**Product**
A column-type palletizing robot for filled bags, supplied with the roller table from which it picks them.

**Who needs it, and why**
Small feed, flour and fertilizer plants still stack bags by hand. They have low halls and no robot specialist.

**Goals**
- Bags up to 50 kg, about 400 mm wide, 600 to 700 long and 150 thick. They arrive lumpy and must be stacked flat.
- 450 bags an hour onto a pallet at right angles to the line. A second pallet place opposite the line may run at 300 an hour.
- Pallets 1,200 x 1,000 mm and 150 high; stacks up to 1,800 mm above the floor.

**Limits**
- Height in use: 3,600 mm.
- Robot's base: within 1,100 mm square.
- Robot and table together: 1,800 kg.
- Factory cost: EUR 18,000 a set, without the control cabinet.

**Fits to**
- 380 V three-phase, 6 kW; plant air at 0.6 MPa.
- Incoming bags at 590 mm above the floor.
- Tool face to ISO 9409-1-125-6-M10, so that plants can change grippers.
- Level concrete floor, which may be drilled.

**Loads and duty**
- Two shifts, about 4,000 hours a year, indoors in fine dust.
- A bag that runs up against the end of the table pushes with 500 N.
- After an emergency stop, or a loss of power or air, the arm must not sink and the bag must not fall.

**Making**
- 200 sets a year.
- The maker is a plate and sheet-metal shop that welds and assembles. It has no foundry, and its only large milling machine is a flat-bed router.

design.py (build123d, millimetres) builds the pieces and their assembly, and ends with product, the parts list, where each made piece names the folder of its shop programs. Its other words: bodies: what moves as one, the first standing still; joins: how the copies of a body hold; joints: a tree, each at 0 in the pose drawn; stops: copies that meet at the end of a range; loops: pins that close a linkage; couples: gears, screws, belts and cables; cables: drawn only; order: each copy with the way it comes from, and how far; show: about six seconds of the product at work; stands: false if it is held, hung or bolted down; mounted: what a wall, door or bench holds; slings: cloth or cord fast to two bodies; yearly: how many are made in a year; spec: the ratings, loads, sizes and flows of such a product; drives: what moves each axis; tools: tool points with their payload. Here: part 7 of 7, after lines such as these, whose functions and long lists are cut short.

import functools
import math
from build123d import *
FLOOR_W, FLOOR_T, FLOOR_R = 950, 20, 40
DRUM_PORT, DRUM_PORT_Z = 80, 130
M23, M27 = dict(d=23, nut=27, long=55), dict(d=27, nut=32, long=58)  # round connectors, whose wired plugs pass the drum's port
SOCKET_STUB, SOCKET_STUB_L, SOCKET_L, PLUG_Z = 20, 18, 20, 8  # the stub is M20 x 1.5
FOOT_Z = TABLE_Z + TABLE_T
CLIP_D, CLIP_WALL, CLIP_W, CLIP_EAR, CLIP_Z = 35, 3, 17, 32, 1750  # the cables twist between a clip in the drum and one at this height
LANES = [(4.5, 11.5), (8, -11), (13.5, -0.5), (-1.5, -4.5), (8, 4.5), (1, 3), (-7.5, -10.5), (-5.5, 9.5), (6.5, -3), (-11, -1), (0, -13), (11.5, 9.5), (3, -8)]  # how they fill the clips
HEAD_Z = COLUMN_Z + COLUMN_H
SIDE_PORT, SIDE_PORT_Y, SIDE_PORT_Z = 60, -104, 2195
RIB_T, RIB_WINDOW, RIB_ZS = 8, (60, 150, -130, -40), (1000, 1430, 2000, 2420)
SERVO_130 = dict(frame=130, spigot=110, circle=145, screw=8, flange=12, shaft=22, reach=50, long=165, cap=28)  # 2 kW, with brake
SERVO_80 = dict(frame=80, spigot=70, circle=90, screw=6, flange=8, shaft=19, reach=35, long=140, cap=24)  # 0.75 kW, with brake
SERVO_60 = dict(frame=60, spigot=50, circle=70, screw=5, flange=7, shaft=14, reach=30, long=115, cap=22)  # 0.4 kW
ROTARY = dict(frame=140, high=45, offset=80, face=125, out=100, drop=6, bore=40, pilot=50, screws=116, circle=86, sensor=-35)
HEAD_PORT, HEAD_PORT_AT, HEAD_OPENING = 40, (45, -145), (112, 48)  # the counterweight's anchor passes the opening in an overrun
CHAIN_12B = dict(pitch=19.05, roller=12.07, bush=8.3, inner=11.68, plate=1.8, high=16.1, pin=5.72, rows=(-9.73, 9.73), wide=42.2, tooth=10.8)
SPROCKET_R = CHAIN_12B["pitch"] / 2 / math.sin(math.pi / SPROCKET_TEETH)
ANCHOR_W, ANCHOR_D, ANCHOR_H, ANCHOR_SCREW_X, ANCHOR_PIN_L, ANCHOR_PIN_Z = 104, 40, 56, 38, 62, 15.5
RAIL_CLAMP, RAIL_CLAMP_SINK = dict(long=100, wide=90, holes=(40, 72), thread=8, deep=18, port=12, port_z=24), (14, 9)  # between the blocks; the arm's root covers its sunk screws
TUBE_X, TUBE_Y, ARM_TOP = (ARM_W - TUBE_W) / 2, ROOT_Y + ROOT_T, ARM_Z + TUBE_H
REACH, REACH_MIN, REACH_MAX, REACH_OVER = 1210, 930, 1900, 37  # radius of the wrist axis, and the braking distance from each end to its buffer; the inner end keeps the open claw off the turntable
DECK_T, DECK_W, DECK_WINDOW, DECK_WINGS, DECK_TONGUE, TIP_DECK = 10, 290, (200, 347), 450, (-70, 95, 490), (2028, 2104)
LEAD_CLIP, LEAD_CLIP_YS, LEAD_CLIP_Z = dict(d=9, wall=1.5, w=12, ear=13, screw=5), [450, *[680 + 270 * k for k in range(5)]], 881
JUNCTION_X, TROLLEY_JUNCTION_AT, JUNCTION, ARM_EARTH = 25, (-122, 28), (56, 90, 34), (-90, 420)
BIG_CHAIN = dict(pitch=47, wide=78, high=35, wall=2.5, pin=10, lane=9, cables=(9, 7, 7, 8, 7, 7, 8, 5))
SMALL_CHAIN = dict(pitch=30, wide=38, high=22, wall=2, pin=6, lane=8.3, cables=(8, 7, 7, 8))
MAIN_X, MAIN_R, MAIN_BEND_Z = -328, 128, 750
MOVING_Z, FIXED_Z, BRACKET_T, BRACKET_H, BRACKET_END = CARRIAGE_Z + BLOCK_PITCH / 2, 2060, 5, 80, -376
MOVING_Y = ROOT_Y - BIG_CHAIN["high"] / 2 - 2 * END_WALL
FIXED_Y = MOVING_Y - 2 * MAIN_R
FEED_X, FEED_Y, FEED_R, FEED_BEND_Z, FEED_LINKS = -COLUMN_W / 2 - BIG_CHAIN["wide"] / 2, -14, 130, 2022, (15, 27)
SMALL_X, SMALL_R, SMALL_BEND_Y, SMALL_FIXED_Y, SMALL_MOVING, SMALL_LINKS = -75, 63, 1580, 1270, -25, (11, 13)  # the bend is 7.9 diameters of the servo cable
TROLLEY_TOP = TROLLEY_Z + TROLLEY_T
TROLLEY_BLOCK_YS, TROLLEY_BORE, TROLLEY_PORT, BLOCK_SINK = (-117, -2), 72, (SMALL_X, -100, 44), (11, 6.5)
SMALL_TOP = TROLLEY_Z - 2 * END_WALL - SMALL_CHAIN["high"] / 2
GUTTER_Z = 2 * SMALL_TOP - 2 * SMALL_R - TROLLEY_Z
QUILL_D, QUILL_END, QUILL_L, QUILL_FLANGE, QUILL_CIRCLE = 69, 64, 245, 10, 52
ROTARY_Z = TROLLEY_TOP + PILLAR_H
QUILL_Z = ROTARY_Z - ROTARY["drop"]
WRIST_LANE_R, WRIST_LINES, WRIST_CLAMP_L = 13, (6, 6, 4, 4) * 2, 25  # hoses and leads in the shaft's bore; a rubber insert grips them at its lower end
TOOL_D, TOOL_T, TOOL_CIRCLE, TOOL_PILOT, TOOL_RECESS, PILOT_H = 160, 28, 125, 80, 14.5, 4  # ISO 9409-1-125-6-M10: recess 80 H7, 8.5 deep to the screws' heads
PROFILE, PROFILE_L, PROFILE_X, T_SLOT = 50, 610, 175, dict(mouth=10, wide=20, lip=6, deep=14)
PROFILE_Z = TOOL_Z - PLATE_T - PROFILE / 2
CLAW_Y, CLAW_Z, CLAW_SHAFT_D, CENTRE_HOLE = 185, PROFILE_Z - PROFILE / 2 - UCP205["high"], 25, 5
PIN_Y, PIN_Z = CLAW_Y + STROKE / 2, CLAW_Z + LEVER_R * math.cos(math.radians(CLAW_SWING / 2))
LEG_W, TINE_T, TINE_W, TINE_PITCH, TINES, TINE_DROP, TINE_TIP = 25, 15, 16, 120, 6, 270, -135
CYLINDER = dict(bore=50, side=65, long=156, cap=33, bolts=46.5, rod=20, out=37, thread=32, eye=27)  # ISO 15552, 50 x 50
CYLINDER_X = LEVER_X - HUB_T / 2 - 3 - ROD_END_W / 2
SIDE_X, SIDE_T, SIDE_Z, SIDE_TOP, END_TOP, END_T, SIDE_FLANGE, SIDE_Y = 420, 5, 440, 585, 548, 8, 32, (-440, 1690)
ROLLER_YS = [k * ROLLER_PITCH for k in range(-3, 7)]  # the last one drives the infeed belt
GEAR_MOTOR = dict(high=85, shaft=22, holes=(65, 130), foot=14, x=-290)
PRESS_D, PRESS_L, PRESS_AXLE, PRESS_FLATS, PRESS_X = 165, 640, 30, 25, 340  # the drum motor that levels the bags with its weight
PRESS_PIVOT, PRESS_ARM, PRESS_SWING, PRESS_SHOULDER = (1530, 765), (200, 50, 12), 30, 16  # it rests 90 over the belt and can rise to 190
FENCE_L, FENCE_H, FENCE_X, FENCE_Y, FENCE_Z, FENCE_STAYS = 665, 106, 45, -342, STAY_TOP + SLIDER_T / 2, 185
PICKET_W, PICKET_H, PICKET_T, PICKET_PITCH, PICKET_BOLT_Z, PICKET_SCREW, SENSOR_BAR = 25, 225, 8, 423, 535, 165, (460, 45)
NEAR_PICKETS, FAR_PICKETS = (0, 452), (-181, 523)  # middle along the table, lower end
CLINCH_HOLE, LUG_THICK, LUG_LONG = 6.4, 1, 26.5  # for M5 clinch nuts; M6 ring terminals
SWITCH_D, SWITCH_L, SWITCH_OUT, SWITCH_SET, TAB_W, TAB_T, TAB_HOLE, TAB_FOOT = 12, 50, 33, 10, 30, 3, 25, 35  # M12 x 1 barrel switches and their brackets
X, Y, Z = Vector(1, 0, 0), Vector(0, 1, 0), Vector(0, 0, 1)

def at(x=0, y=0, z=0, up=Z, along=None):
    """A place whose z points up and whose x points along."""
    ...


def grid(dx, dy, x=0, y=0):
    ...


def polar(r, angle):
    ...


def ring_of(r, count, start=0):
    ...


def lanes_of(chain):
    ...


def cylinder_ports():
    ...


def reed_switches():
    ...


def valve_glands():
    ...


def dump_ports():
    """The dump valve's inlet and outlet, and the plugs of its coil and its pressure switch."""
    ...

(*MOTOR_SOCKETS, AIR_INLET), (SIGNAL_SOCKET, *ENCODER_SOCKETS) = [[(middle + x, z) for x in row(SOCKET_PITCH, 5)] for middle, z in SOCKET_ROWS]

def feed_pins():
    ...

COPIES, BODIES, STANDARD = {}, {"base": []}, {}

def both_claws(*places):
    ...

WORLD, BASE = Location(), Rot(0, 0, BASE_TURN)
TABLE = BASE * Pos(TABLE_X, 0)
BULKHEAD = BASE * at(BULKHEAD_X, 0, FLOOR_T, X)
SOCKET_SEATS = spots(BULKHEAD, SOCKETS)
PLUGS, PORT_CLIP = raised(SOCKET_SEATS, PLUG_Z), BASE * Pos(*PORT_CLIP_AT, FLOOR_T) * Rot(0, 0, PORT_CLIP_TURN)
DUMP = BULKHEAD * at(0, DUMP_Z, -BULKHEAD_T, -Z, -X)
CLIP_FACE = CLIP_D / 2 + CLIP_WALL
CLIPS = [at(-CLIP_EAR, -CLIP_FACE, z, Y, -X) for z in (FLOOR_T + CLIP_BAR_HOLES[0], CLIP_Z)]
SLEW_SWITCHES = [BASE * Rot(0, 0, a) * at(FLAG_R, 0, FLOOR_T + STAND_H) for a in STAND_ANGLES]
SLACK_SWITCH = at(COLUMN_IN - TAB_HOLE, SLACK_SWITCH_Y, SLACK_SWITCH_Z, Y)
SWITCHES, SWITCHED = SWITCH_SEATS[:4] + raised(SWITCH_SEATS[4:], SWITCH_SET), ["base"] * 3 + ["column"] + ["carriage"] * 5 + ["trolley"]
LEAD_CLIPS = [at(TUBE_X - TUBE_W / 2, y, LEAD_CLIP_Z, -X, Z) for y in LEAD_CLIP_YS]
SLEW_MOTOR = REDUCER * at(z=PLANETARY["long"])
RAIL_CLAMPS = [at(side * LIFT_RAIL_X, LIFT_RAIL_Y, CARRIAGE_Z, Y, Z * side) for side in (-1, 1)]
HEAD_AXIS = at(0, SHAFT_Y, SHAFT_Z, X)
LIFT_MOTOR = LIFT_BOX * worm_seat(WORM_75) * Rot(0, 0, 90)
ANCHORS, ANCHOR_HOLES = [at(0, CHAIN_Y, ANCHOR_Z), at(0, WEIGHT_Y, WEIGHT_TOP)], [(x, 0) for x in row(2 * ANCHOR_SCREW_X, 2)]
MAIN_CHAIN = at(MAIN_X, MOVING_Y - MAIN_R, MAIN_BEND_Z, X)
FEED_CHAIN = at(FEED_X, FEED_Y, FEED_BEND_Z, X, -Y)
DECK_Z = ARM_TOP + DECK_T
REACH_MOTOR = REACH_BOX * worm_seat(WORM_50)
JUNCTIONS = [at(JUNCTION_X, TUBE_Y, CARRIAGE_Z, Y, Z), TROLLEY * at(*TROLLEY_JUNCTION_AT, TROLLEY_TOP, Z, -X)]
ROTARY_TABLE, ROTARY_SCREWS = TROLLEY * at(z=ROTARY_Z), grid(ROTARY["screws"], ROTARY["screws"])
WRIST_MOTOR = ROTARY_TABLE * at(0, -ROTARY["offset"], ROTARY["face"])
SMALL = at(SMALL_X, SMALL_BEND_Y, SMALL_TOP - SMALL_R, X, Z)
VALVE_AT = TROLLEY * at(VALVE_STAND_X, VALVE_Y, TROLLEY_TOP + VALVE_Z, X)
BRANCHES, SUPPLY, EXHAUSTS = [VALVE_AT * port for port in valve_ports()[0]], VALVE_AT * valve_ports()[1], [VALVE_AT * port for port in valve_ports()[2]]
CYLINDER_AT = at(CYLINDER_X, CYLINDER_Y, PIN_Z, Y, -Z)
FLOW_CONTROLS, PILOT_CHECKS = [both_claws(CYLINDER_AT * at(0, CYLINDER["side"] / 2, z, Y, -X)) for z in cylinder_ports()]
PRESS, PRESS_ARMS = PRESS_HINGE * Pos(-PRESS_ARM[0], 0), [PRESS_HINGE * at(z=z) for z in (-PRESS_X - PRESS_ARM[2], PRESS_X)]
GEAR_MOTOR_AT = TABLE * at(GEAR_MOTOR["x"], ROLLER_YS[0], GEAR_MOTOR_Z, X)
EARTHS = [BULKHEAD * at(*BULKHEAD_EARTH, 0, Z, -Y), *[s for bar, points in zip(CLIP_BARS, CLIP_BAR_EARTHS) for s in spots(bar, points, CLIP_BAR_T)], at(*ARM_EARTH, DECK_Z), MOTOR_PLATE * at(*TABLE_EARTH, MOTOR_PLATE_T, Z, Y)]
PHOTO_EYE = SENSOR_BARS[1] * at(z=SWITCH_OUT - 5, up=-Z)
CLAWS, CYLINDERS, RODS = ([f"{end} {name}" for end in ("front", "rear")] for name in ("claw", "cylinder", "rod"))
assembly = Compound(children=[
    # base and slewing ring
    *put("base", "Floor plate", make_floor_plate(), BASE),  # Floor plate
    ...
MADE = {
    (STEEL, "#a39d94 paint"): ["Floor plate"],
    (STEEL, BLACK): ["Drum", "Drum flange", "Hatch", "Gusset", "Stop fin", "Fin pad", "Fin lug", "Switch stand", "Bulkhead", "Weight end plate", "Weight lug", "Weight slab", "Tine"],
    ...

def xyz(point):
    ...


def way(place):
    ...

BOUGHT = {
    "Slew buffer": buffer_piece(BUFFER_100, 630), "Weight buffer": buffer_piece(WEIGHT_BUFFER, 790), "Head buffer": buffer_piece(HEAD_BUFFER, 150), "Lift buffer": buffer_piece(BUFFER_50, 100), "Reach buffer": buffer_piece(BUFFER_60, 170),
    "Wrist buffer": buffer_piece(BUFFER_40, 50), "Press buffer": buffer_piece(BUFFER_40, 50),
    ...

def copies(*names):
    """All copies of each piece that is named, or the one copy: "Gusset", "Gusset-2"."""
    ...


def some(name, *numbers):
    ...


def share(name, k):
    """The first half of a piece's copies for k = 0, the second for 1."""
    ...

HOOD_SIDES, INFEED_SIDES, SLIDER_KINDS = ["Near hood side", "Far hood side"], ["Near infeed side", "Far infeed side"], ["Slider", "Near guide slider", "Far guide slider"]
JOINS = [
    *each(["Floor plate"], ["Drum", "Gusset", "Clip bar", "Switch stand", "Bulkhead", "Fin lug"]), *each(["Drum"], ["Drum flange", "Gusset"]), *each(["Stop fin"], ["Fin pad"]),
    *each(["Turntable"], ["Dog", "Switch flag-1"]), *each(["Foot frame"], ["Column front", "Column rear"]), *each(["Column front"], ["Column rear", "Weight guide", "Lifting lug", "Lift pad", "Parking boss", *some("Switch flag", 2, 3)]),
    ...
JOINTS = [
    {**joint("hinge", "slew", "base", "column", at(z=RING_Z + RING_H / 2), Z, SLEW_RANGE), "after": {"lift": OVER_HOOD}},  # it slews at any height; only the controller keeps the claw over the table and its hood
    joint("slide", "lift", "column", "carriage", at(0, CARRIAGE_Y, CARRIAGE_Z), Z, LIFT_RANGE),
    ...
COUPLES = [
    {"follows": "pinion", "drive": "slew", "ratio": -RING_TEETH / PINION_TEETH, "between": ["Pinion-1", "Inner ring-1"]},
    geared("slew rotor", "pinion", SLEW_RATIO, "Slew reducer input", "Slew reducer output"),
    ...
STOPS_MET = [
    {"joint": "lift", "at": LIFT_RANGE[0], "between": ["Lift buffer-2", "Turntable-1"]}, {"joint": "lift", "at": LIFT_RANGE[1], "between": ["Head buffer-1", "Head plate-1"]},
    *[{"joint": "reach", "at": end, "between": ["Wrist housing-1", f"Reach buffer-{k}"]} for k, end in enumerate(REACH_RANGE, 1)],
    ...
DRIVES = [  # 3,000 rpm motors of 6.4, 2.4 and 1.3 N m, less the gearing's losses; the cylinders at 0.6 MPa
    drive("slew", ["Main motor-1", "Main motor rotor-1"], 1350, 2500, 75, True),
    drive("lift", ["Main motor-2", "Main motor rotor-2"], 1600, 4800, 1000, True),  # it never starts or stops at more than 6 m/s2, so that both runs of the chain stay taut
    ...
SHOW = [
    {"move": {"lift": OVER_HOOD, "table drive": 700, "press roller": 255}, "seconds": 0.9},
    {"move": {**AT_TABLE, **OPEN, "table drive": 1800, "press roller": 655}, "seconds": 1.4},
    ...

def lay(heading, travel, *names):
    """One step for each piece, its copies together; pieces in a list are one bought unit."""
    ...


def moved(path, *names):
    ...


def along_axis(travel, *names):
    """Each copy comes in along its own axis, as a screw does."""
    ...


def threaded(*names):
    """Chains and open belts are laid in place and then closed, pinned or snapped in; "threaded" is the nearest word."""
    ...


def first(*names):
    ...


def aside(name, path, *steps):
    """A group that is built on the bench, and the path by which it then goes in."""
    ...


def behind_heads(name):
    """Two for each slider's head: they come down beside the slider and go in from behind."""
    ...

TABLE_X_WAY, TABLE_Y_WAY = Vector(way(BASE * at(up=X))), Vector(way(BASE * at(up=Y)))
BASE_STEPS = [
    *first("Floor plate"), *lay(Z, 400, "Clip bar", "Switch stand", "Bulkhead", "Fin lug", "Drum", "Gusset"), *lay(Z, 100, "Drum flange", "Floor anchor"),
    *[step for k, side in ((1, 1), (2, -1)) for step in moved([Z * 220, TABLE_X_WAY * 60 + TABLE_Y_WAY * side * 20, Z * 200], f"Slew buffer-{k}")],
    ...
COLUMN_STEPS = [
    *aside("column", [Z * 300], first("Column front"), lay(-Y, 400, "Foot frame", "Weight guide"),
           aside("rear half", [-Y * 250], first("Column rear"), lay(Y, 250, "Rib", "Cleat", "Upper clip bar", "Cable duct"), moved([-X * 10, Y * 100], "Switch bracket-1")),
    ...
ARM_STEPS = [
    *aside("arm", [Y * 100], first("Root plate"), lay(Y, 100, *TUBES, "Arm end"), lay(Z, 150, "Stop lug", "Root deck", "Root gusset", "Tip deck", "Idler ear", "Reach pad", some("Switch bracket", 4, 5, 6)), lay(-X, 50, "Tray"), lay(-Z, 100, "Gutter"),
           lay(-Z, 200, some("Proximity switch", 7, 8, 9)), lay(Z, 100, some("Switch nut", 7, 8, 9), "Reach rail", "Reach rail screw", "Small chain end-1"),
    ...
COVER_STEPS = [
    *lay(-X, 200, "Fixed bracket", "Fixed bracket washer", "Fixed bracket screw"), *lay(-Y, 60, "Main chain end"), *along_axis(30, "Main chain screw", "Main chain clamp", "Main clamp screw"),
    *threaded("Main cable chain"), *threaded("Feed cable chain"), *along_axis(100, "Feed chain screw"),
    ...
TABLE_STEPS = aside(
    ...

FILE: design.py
    *[lay(Z, 150, [roller, axle]) for roller, axle in zip(copies("Roller", "Tail roller"), copies("Roller axle", "Tail roller axle"))], along_axis(40, "Axle washer", "Axle bolt"), along_axis(120, "Belt take-up screw"),
    threaded("Drive chain"), threaded("Roller chain"), threaded("Infeed belt"),
    aside("guard", [Z * 150], first("Chain guard"), lay(TABLE_Y_WAY * -1, 30, "Guard end")), lay(Z, 150, "Short chain guard"), lay(-TABLE_X_WAY, 100, "Drive guard"), along_axis(40, "Guard screw", "Drive guard screw", "Spacer washer"),
    aside("press", [Z * 300], first("Press roller", "Press roller axle"), lay(-TABLE_X_WAY, 40, "Press arm-1"), lay(TABLE_X_WAY, 40, "Press arm-2"), along_axis(40, "Press grub screw")),
    along_axis(60, "Press roller bolt", "Press stop"), *[aside(f"guide {k}", [Z * 200], first(f"Wing-{k}"), lay(-TABLE_Y_WAY, 150, f"Strap-{k + 2}")) for k in (1, 2)], along_axis(25, "Wing washer", "Wing bolt"),
    *[aside(side.lower(), [TABLE_X_WAY * (200 * k - 100)], first(side), along_axis(20, share("Hood nut", k))) for k, side in enumerate(HOOD_SIDES)], along_axis(40, "Hood foot screw"),
    aside("fascia", [TABLE_Y_WAY * -40], first("Fascia-1"), along_axis(20, "Curtain nut")), along_axis(40, ["Fascia-2"], "Hood roof", "Hood screw", "Curtain", "Curtain strip", "Curtain screw"),
    lay(Z, 300, "Stay"), *[aside(f"picket {k}", [TABLE_X_WAY * -40], first(f"Picket-{k}"), lay(-TABLE_X_WAY, 30, f"Picket tab-{3 - k}")) for k in (1, 2)], along_axis(40, some("Picket", 3, 4, 5), "Stay bolt", "Side bolt"),
    *[moved([TABLE_X_WAY * inward * 13, -Z * drop, TABLE_X_WAY * inward * 30, -Z * 200], *some("Side nut", k, k + 1)) for k, inward, drop in ((1, 1, 10), (3, 1, 30), (5, -1, 10), (7, -1, 30))],
    moved([TABLE_X_WAY * -13, -Z * 30, TABLE_X_WAY * -30, -Z * 200], "Side nut-9"),
    *[aside(f"slider {k}", [Z * 150], first(slider), along_axis(-30, f"Slider head-{k}")) for k, slider in enumerate(copies(*SLIDER_KINDS), 1)], along_axis(40, "Slider washer", "Slider bolt"),
    aside("fence", [TABLE_Y_WAY * 30, Z * 150], first("Fence"), lay(-TABLE_X_WAY, 200, "Strap-1"), lay(TABLE_X_WAY, 200, "Strap-2")),
    behind_heads("Fence washer"), behind_heads("Fence screw"), along_axis(25, "Sensor bar", "Sensor bar screw"), along_axis(-60, "Photo eye"), along_axis(60, "Photo eye nut"))


# ================================================================ cables and hoses
def cable(d, finish, *legs):
    """Legs are (body, corners). The cable runs straight between the corners and rounds each of them."""
    corners = [(body, Vector(xyz(point))) for body, points in legs for point in points]
    headings = [(q - p).normalized() for (_, p), (_, q) in zip(corners, corners[1:])]
    through = [[corners[0][0], xyz(corners[0][1]), xyz(headings[0])]]
    for k, (body, p) in enumerate(corners[1:-1]):
        back = min(6 * d, 0.48 * (p - corners[k][1]).length, 0.48 * (corners[k + 2][1] - p).length)
        through += [[body, xyz(p - headings[k] * back), xyz(headings[k])], [body, xyz(p + headings[k + 1] * back), xyz(headings[k + 1])]]
    return {"d": d, "finish": finish, "through": through + [[corners[-1][0], xyz(corners[-1][1]), xyz(headings[-1])]]}


def lift_chain_line():
    """The lift chain from the carriage over the sprocket to the counterweight; its links are drawn on this line."""
    over = [["column", xyz(HEAD_AXIS * Pos(*polar(SPROCKET_R, angle))), xyz((0, *polar(1, angle + 90)))] for angle in range(0, 181, 45)]
    return {"d": CHAIN_12B["pin"], "finish": "blackened steel", "through": [["carriage", xyz(ANCHORS[0] * Pos(0, 0, ANCHOR_H)), xyz(Z)], *over, ["counterweight", xyz(ANCHORS[1] * Pos(0, 0, ANCHOR_H)), xyz(-Z)]]}


def lead_in(plug, length):
    """The last two corners of a cable that ends on the plug."""
    return [plug * Pos(0, 0, length), plug]


def motor_plugs(motor, servo, angled=False):
    """The power and the encoder plug; angled ones are turned to the side."""
    f, long, cap = servo["frame"], servo["long"], servo["cap"]
    return [motor * (at(w * f, (0.5 + out) / 2 * f, z, X) if angled else at(0, out * f, z, Y)) for w, out, z in ((0.14, 0.7, long - cap - 0.16 * f - 2), (0.1, 0.64, long - cap / 2))]


def terminal(socket, core=None):
    """The back of a socket; eight leads share the last one."""
    return SOCKET_SEATS[socket] * at(*((0, 0) if core is None else polar(6, 45 * core)), -SOCKET_STUB_L, -Z)


def wire_of(lug):
    return EARTHS[lug] * at(0, -LUG_LONG, 3.6, -Y)


def bundle(lane):
    return Vector(*LANES[lane])


def past_ribs(lane, side):
    """From the upper clip to the ribs' windows on that side, and up through the first of them, or through both on the +x side."""
    x0, x1, y0, y1 = RIB_WINDOW
    window = bundle(lane) * 1.5 + Vector(side * (x0 + x1) / 2, (y0 + y1) / 2)
    return [window + Z * (RIB_ZS[2] - 80), window + Z * (RIB_ZS[2] + 80 if side < 0 else RIB_ZS[3] + 100)]


def from_base(start, lane):
    """From the bulkhead up through the clip on the slew axis, then free to twist, through the turntable and up the duct to the clip in the column."""
    low = start * Pos(0, 0, 30)
    return ("base", [start, low, bundle(lane) + Z * low.position.Z, bundle(lane) + Z * (CLIPS[0].position.Z + 50)]), ("column", [bundle(lane) + Z * (CLIP_Z + 65)])


def u_turn(frame, r, z):
    """Corners round a cable chain's bend."""
    return [frame * Pos(*polar(r / math.cos(math.pi / 8), angle), z) for angle in (202.5, 247.5, 292.5, 337.5)]


def on_arm(x, lane):
    """Where a cable crosses in front of the carriage."""
    return Vector(x, 303 + 9 * (lane % 4), 1102 + 10 * (lane // 4))


def main_chain(lane):
    """Out through the column's side and through the main chain; lanes 0 to 7."""
    x, (y, z) = MAIN_X + lanes_of(BIG_CHAIN)[lane], polar(16, 360 / 7 * lane) if lane < 7 else (0, 0)
    y, z = SIDE_PORT_Y + y, SIDE_PORT_Z + z
    return ("column", [(-120, y, z), (-262, y, z), (x, FIXED_Y, FIXED_Z + 95), *u_turn(MAIN_CHAIN, MAIN_R, x - MAIN_X)]), ("carriage", [(x, MOVING_Y, on_arm(0, lane).Z + 24), on_arm(x + 70, lane)])

def to_arm(start, lane):
    return (*from_base(start, lane), ("column", past_ribs(lane, -1)), *main_chain(lane))


def to_trolley(start, lane, rise=75):
    """On down through the deck, along the gutter, through the small chain and up through the trolley; lanes 3 to 6."""
    x, y, floor = SMALL_X + lanes_of(SMALL_CHAIN)[lane - 3], DECK_WINDOW[1] - 15, GUTTER_Z + 4.5
    port, beside_valve = Vector(x, REACH + TROLLEY_PORT[1] - 3), Vector(TROLLEY_PORT[0] + 9, REACH + TROLLEY_PORT[1]) + Vector(*polar(7, (180, 270, 90, 0)[lane - 3]))
    gutter = [(x, y, DECK_Z + 80), (x, y, floor), (x, SMALL_FIXED_Y - 150, floor), (x, SMALL_FIXED_Y - 70, SMALL_TOP - 2 * SMALL_R)]
    return (*to_arm(start, lane), ("carriage", [on_arm(x, lane), *gutter, *u_turn(SMALL, SMALL_R, x - SMALL_X)]),
            ("trolley", [(x, REACH + SMALL_MOVING + 20, SMALL_TOP), port + Z * SMALL_TOP, port + Z * (TROLLEY_TOP + 25), *([beside_valve + Z * (TROLLEY_TOP + rise)] if rise else [])]))


def back_down(start, lane, x, y, *last):
    """For a plug in the column: past the upper clip first, so that the whole length can twist."""
    top = CLIP_Z + 150
    return (*from_base(start, lane), ("column", [bundle(lane) + Z * top, (x, y, top), (x, y, last[-1].position.Z), *last]))


def over_head(start, lane, plug, k):
    x, y = HEAD_PORT_AT[0] + 13 * k - 5, HEAD_PORT_AT[1]
    loop = [(x, y, HEAD_Z + 200), (x, y + 30, HEAD_Z + 275 - 18 * k), plug.position + Vector(-45, 0, 100 - 18 * k), *lead_in(plug, 45)]
    return (*from_base(start, lane), ("column", [*past_ribs(lane, 1), (x, y, HEAD_Z - 120), *loop]))


def port(box, k):
    return JUNCTIONS[box] * at(*grid(26, 40)[k], JUNCTION[2])


def trunk(box):
    return JUNCTIONS[box] * at(0, -JUNCTION[1] / 2 - 10, 13, -Y)


def switch_plug(switch):
    return switch * at(z=SWITCH_OUT - SWITCH_L - 8, up=-Z)


def down_the_wrist(start, lane, corners):
    """From the trolley down the wrist's bore and out under the gripper plate; lanes 0 to 7."""
    p, z = Vector(0, REACH) + Vector(*ring_of(WRIST_LANE_R, len(WRIST_LINES))[lane]), ROTARY_TOP + 70 + 6 * lane
    return ("trolley", [start, start * Pos(0, 0, 50), (-60, p.Y, z), p + Z * z, p + Z * ROTARY_TOP]), ("gripper", [p + Z * (QUILL_Z - QUILL_L + WRIST_CLAMP_L), p + Z * HOSE_Z, *corners])


def air_port(k, port_z):
    """The corners under a cylinder and down into its flow control or its check valve."""
    mouth = both_claws(CYLINDER_AT * at(-22, CYLINDER["side"] / 2 + 12.5, port_z, -X))[k].position
    wide = mouth + X * math.copysign(40, mouth.X)
    return [(wide.X, wide.Y, HOSE_Z), wide + Z * 36, mouth + Z * 36, mouth]


def along_arm(k):
    """A reach switch's lead, from the junction box through the clips on the far tube."""
    line, plug = (LEAD_CLIPS[0] * Pos(-LEAD_CLIP["ear"], 0, LEAD_CLIP["d"] / 2 + LEAD_CLIP["wall"])).position + Vector(polar(2.4, 120 * k)[0], 0, polar(2.4, 120 * k)[1]), switch_plug(SWITCHES[6 + k])
    return [*lead_in(port(0, 1 + k // 2 * 2), 30 + 8 * k)[::-1], line - Y * 40, (line.X, plug.position.Y - 45, line.Z), *lead_in(plug, 50)]


def from_carriage(k):
    """A lift switch's lead, down through the deck to the junction box."""
    plug, socket = switch_plug(SWITCHES[4 + k]), port(0, 2 - 2 * k)
    x = math.copysign(55, plug.position.X)
    return [*lead_in(plug, 26)[::-1], (x, TUBE_Y + 6, DECK_Z + 85), (x, TUBE_Y + 40, ARM_TOP - 12), (socket.position.X, TUBE_Y + 75, ARM_TOP - 20), *lead_in(socket, 40)]


def to_clamp(k):
    """From a tee in the trolley's air hose, which stays undrawn, round the carriage plate to a rail clamp."""
    tee, mouth = on_arm(20 * k - 180, 6) + Z * 4, RAIL_CLAMPS[k] * at(0, RAIL_CLAMP["wide"] / 2 + RAIL_CLAMP["port"], RAIL_CLAMP["port_z"], Y)
    beside = (mouth * Pos(0, 0, 28)).position
    return [tee, tee + Z * 34, (beside.X, beside.Y, tee.Z + 34), *lead_in(mouth, 28)]


def to_cabinet(k, start, lane, high):
    """Down through the clamp on the floor plate, out through the grommet in the drum's rear port, and coiled on the plate."""
    (a, b), o = ring_of(22, len(CABINET_LEADS))[k], 3.5 * k - 14
    clamp = [PORT_CLIP * Pos(LANES[lane][0] - CLIP_EAR, y, LANES[lane][1] + CLIP_FACE) for y in (-65, 55)]
    coil = [(a, -265, FLOOR_T + DRUM_PORT_Z + b), (a, -400, FLOOR_T + DRUM_PORT_Z + b), (150 + 2 * o, -450 - o, 50), (290 + 2 * o, -425, 28), (200, -330 + o, 28 + high), (130 + o, -350, 60 + high), (150, -410 + o, 28)]
    return [*start, *clamp, *[BASE * Pos(point) for point in coil]]


def behind(plug, size=M23):
    return lead_in(PLUGS[plug] * at(z=size["long"]), 60)[::-1]


def under_table(x, y):
    """Down to the floor and along it to the table's far end, toward the cabinet."""
    return [TABLE * Pos(x, y, 6), TABLE * Pos(x, SIDE_Y[1], 6)]


def reed_plug(k, z):
    spot = both_claws(CYLINDER_AT * Pos(CYLINDER["side"] / 2 + 2.5, 0, z + 11))[k].position
    return [(spot.X, spot.Y, HOSE_Z - 6), spot]


ROTARY_TOP, HOSE_Z = ROTARY_Z + ROTARY["high"] + 15, PROFILE_Z - PROFILE / 2 - 22
POWER, SIGNAL, LEAD, AIR, EARTH = "black rubber", "black rubber", "grey plastic", "blue plastic", "green plastic"
SLEW_PLUGS, LIFT_PLUGS = motor_plugs(SLEW_MOTOR, SERVO_130, True), motor_plugs(LIFT_MOTOR, SERVO_130)
REACH_PLUGS, WRIST_PLUGS = motor_plugs(REACH_MOTOR, SERVO_80), motor_plugs(WRIST_MOTOR, SERVO_60)
COILS = [VALVE_AT * gland for gland in valve_glands()]
DUMP_IN, DUMP_OUT, *DUMP_PLUGS = [DUMP * place for place in dump_ports()]
CABINET_LEADS = [  # air; four encoders and the switches' trunk; four motors; earth
    (8, LEAD, lead_in(BULKHEAD * Pos(*AIR_INLET, 24), 95)[::-1], 6, 230), (7, LEAD, behind(7), 1, 260), (7, LEAD, behind(6), 4, 200), (11, LEAD, behind(8, M27), 5, 120), (8, LEAD, behind(5), 10, 170), (8, LEAD, behind(4), 8, 230),
    (8, POWER, behind(3), 3, 40), (12, POWER, behind(0), 7, 0), (12, POWER, behind(1), 9, 0), (9, POWER, behind(2), 0, 60), (5, POWER, lead_in(wire_of(0), 45)[::-1], 11, 20)]
FEED_ENDS = [(FEED_CHAIN * Pos(feed_pins()[k])).position for k in (0, -1)]

# Supply rails, from a cabinet of their own that is left out, with a breaker for each drive and a fuse for each 24 V branch.
# Its stop buttons, the door of the cell's fence, the limit switches and the chain's switch drop the safety relay (stop category 1): slew, reach and wrist brake at their peak torque, and the lift on a ramp
# of 6 m/s2 either way, under which neither the arm nor the counterweight flies up off the chain. The lift's brake alone, 8 N m, slows the rising arm by 5 to 6.5 m/s2.
# 0.3 s later the relay takes the torque off, sets the three brakes, shorts the wrist motor's windings and drops the dump valve. A mains failure does the last three at once.
#   380 V 3-phase, 16 A: servo drives 2 kW (6 A, 18 A peak) for slew and lift, 0.75 kW (2.5 A, 8 A) for reach, 0.4 kW (1.5 A, 5 A) for the wrist; inverters 0.75 kW (2 A) for the table, 0.37 kW (1.1 A) for the press roller.
#   24 V DC, 5 A: three brakes (0.9, 0.9 and 0.5 A, on the drives' brake outputs), the dump valve (0.13 A, on the safety relay), the valve's two coils (0.13 A each, on PLC outputs behind that relay), all switches.
#   5 V from each drive: its encoder.
#   Four motor sockets, M23: slew and lift 4G2.5, reach 4G1.5 and wrist 4G1 on the 30 A pins, the three brake pairs on the 7 A pins. The cabinet's earth lead, 6 mm2, is screwed to the bulkhead; two more go on to column and arm.
#   Four encoder sockets, M23, 7 of 12 pins each. Signal socket, M27, 25 of 28 pins: 24 V and 0 V for switches and for coils, and earth (5); three slew switches and the chain's (4); dump valve and pressure switch (3);
#   junction box 1 (two lift and three reach switches, 5); junction box 2 (both coils, four reed switches, the wrist's home sensor and its limit switch, which opens when the paddle leaves it, 8).
#   Air, 0.6 MPa, from a lockable shut-off valve and filter-regulator on the cabinet: inlet, dump valve, 8 mm hose, valve; each outlet feeds the same end of both cylinders.
#   Two tees in the 8 mm hose feed the rail clamps. A stop vents the hoses, which sets these clamps, and the pressure switch stops the robot if the air fails. The check valve on each cylinder's rear port then keeps its claw shut round the bag; its button lets that air out.
CABLES = [
    lift_chain_line(),
    *[cable(d, finish, *back_down(terminal(4 * k), 7 + k, 80 + 20 * k, plug.position.Y, plug)) for k, (d, finish, plug) in enumerate(zip((12, 8), (POWER, SIGNAL), SLEW_PLUGS))],
    *[cable(d, finish, *over_head(terminal(4 * k + 1), 9 + k, plug, k)) for k, (d, finish, plug) in enumerate(zip((12, 8), (POWER, SIGNAL), LIFT_PLUGS))],
    *[cable(d, finish, *to_arm(terminal(4 * k + 2), k), ("carriage", [on_arm(-150, k), (-100, 290, plug.position.Z), *lead_in(plug, 44)])) for k, (d, finish, plug) in enumerate(zip((9, 7), (POWER, SIGNAL), REACH_PLUGS))],
    cable(7, SIGNAL, *to_arm(terminal(8, 0), 2), ("carriage", [on_arm(-60, 2), *lead_in(trunk(0), 30)])),
    *[cable(d, finish, *to_trolley(terminal(4 * k + 3), 3 + k), ("trolley", [(-88, REACH + 20, plug.position.Z), *lead_in(plug, 60)])) for k, (d, finish, plug) in enumerate(zip((8, 7), (POWER, SIGNAL), WRIST_PLUGS))],
    cable(7, SIGNAL, *to_trolley(terminal(8, 4), 5), ("trolley", [*[(-77, REACH + y, TROLLEY_TOP + 75) for y in (-78, 115)], *lead_in(trunk(1), 32)])),
    cable(8, AIR, ("base", [*lead_in(BULKHEAD * at(*AIR_INLET, -16, -Z), 45)[::-1], *lead_in(DUMP_IN, 50)])),
    cable(8, AIR, *to_trolley(DUMP_OUT, 6, 0), ("trolley", lead_in(SUPPLY * at(23.5, 0, 15.5, X), 50))),
    *[cable(4, LEAD, (cylinder, [front * Pos(0, -15, 12.5), rear * Pos(0, 15, 12.5)])) for cylinder, front, rear in zip(CYLINDERS, FLOW_CONTROLS, PILOT_CHECKS)],
    *[cable(4, LEAD, ("base", [*lead_in(terminal(8, 2 + k), 45)[::-1], *lead_in(plug, 28)])) for k, plug in enumerate(DUMP_PLUGS)],
    *[cable(6, LEAD, *down_the_wrist(branch * at(0, 6 - 12 * k, 36), 4 * k + j, air_port(k, z))) for k in (0, 1) for j, (branch, z) in enumerate(zip(BRANCHES, cylinder_ports()))],
    *[cable(4, LEAD, *down_the_wrist(port(1, k), 4 * k + 2 + j, reed_plug(k, z))) for k in (0, 1) for j, z in enumerate(reed_switches())],
    *[cable(4, LEAD, ("trolley", [*lead_in(port(1, 3), 90 + 15 * k)[::-1], (-135, (coil * Pos(0, 0, 25)).position.Y, coil.position.Z + 15), *lead_in(coil, 25)])) for k, coil in enumerate(COILS)],
    cable(4, LEAD, ("trolley", [*lead_in(port(1, 2), 40)[::-1], (-80, REACH + 110, ROTARY_Z + 30), *lead_in(ROTARY_TABLE * at(ROTARY["sensor"], ROTARY["frame"] / 2 + 14, 22, Y), 26)])),
    cable(4, LEAD, ("trolley", [*lead_in(port(1, 2), 105)[::-1], *lead_in(switch_plug(SWITCHES[-1]), 39)])),
    *[cable(4, LEAD, ("base", [*lead_in(terminal(8, 5 + k), 40)[::-1], *lead_in(switch_plug(switch), 50)])) for k, switch in enumerate(SLEW_SWITCHES)],
    cable(4, LEAD, *back_down(terminal(8, 1), 12, 130, -85, *lead_in(switch_plug(SLACK_SWITCH), 35))),
    *[cable(4, LEAD, ("carriage", from_carriage(k))) for k in (0, 1)], *[cable(4, LEAD, ("carriage", along_arm(k))) for k in (0, 1, 2)],
    *[cable(4, AIR, ("carriage", to_clamp(k))) for k in (0, 1)],
    cable(5, EARTH, *from_base(wire_of(1), 11), ("column", [bundle(11) + Z * (CLIP_Z + 100), (-145, -30, CLIP_Z + 100), *lead_in(wire_of(2), 38)])),
    cable(5, EARTH, ("column", [*lead_in(wire_of(3), 55)[::-1], (-120, -60, CLIP_Z + 160)]), *main_chain(7), ("carriage", [on_arm(ARM_EARTH[0], 7), *lead_in(wire_of(4), 28)])),
    *[cable(6, POWER, ("column", [FEED_ENDS[0] + Vector(x, 8, -150 - 6 * x), *u_turn(FEED_CHAIN, FEED_R + 8, x), FEED_ENDS[1] + Vector(x, -8, -40), FEED_ENDS[1] + Vector(-2 * x - 30, 20, -200), (x - 335, -165, FOOT_Z + 20), (x - 345, -168, 400 + 5 * x)])) for x in (-8, 8)],
    *[cable(d, finish, ("base", to_cabinet(k, *route))) for k, (d, finish, *route) in enumerate(CABINET_LEADS)],
    cable(8, POWER, ("press arms", lead_in(PRESS * at(z=-PRESS_X - PRESS_ARM[2], up=-Z), 45)[::-1]), ("base", [TABLE * Pos(-357, y, z) for y, z in ((1560, 640), (1760, 640), (1760, 6), (1860, 6))])),
    cable(9, POWER, ("base", [*lead_in(GEAR_MOTOR_AT * at(0, 92, 170), 160)[::-1], *under_table(GEAR_MOTOR["x"] + 330, ROLLER_YS[0])])),
    cable(5, EARTH, ("base", [*lead_in(wire_of(5), 60)[::-1], TABLE * Pos(-150, -170, 230), *under_table(20, -170)])),
    cable(4, LEAD, ("base", [*lead_in(switch_plug(PHOTO_EYE), 25)[::-1], *[TABLE * Pos(SIDE_X + 16, FAR_PICKETS[0] + PICKET_PITCH / 2 - 30, z) for z in (FAR_PICKETS[1] + PICKET_SCREW - 15, SIDE_Z - 30)], *under_table(-30, 30)])),
]

product = {
    "name": "Single-column bag palletizer with roller table",
    "yearly": 200,
    "pieces": {**{name: {"folder": name.lower().replace(" ", "_").replace("-", "_"), "material": material, "finish": finish} for (material, finish), names in MADE.items() for name in names}, **BOUGHT, **STANDARD},
    "bodies": BODIES,
    "joins": JOINS,
    "joints": JOINTS,
    "stops": STOPS_MET,
    "loops": [{"between": [rod, claw], "at": xyz(pin), "axis": way(pin)} for rod, claw, pin in zip(RODS, CLAWS, both_claws(at(CYLINDER_X, PIN_Y, PIN_Z, X)))],
    "couples": COUPLES,
    "slings": [["Lift chain front run-1", "column", "carriage"], ["Lift chain rear run-1", "column", "counterweight"], ["Main cable chain-1", "column", "carriage"], ["Small cable chain-1", "carriage", "trolley"]],
    "drives": DRIVES,
    "tools": [{"on": "Gripper plate-1", "at": [0, REACH, CLAW_Z - TINE_DROP + 100], "payload_kg": 50}],
    "cables": CABLES,
    "order": BASE_STEPS + COLUMN_STEPS + ARM_STEPS + COVER_STEPS + TABLE_STEPS,
    "show": SHOW,
    "stands": False,
    "mounted": copies("Floor plate", "Floor anchor", "Levelling foot"),
    "spec": {"grams": 1480000, "volts": 380, "watts": 6000, "mates": [["Tool flange-1", f"PCD {TOOL_CIRCLE}"]],
             "loads": [{"on": "Fence-1", "newtons": 500, "way": xyz(-TABLE_Y_WAY), "at": xyz(TABLE * Pos(FENCE_X, FENCE_Y, FENCE_Z))}]},  # a 50 kg bag runs in at 0.44 m/s
}
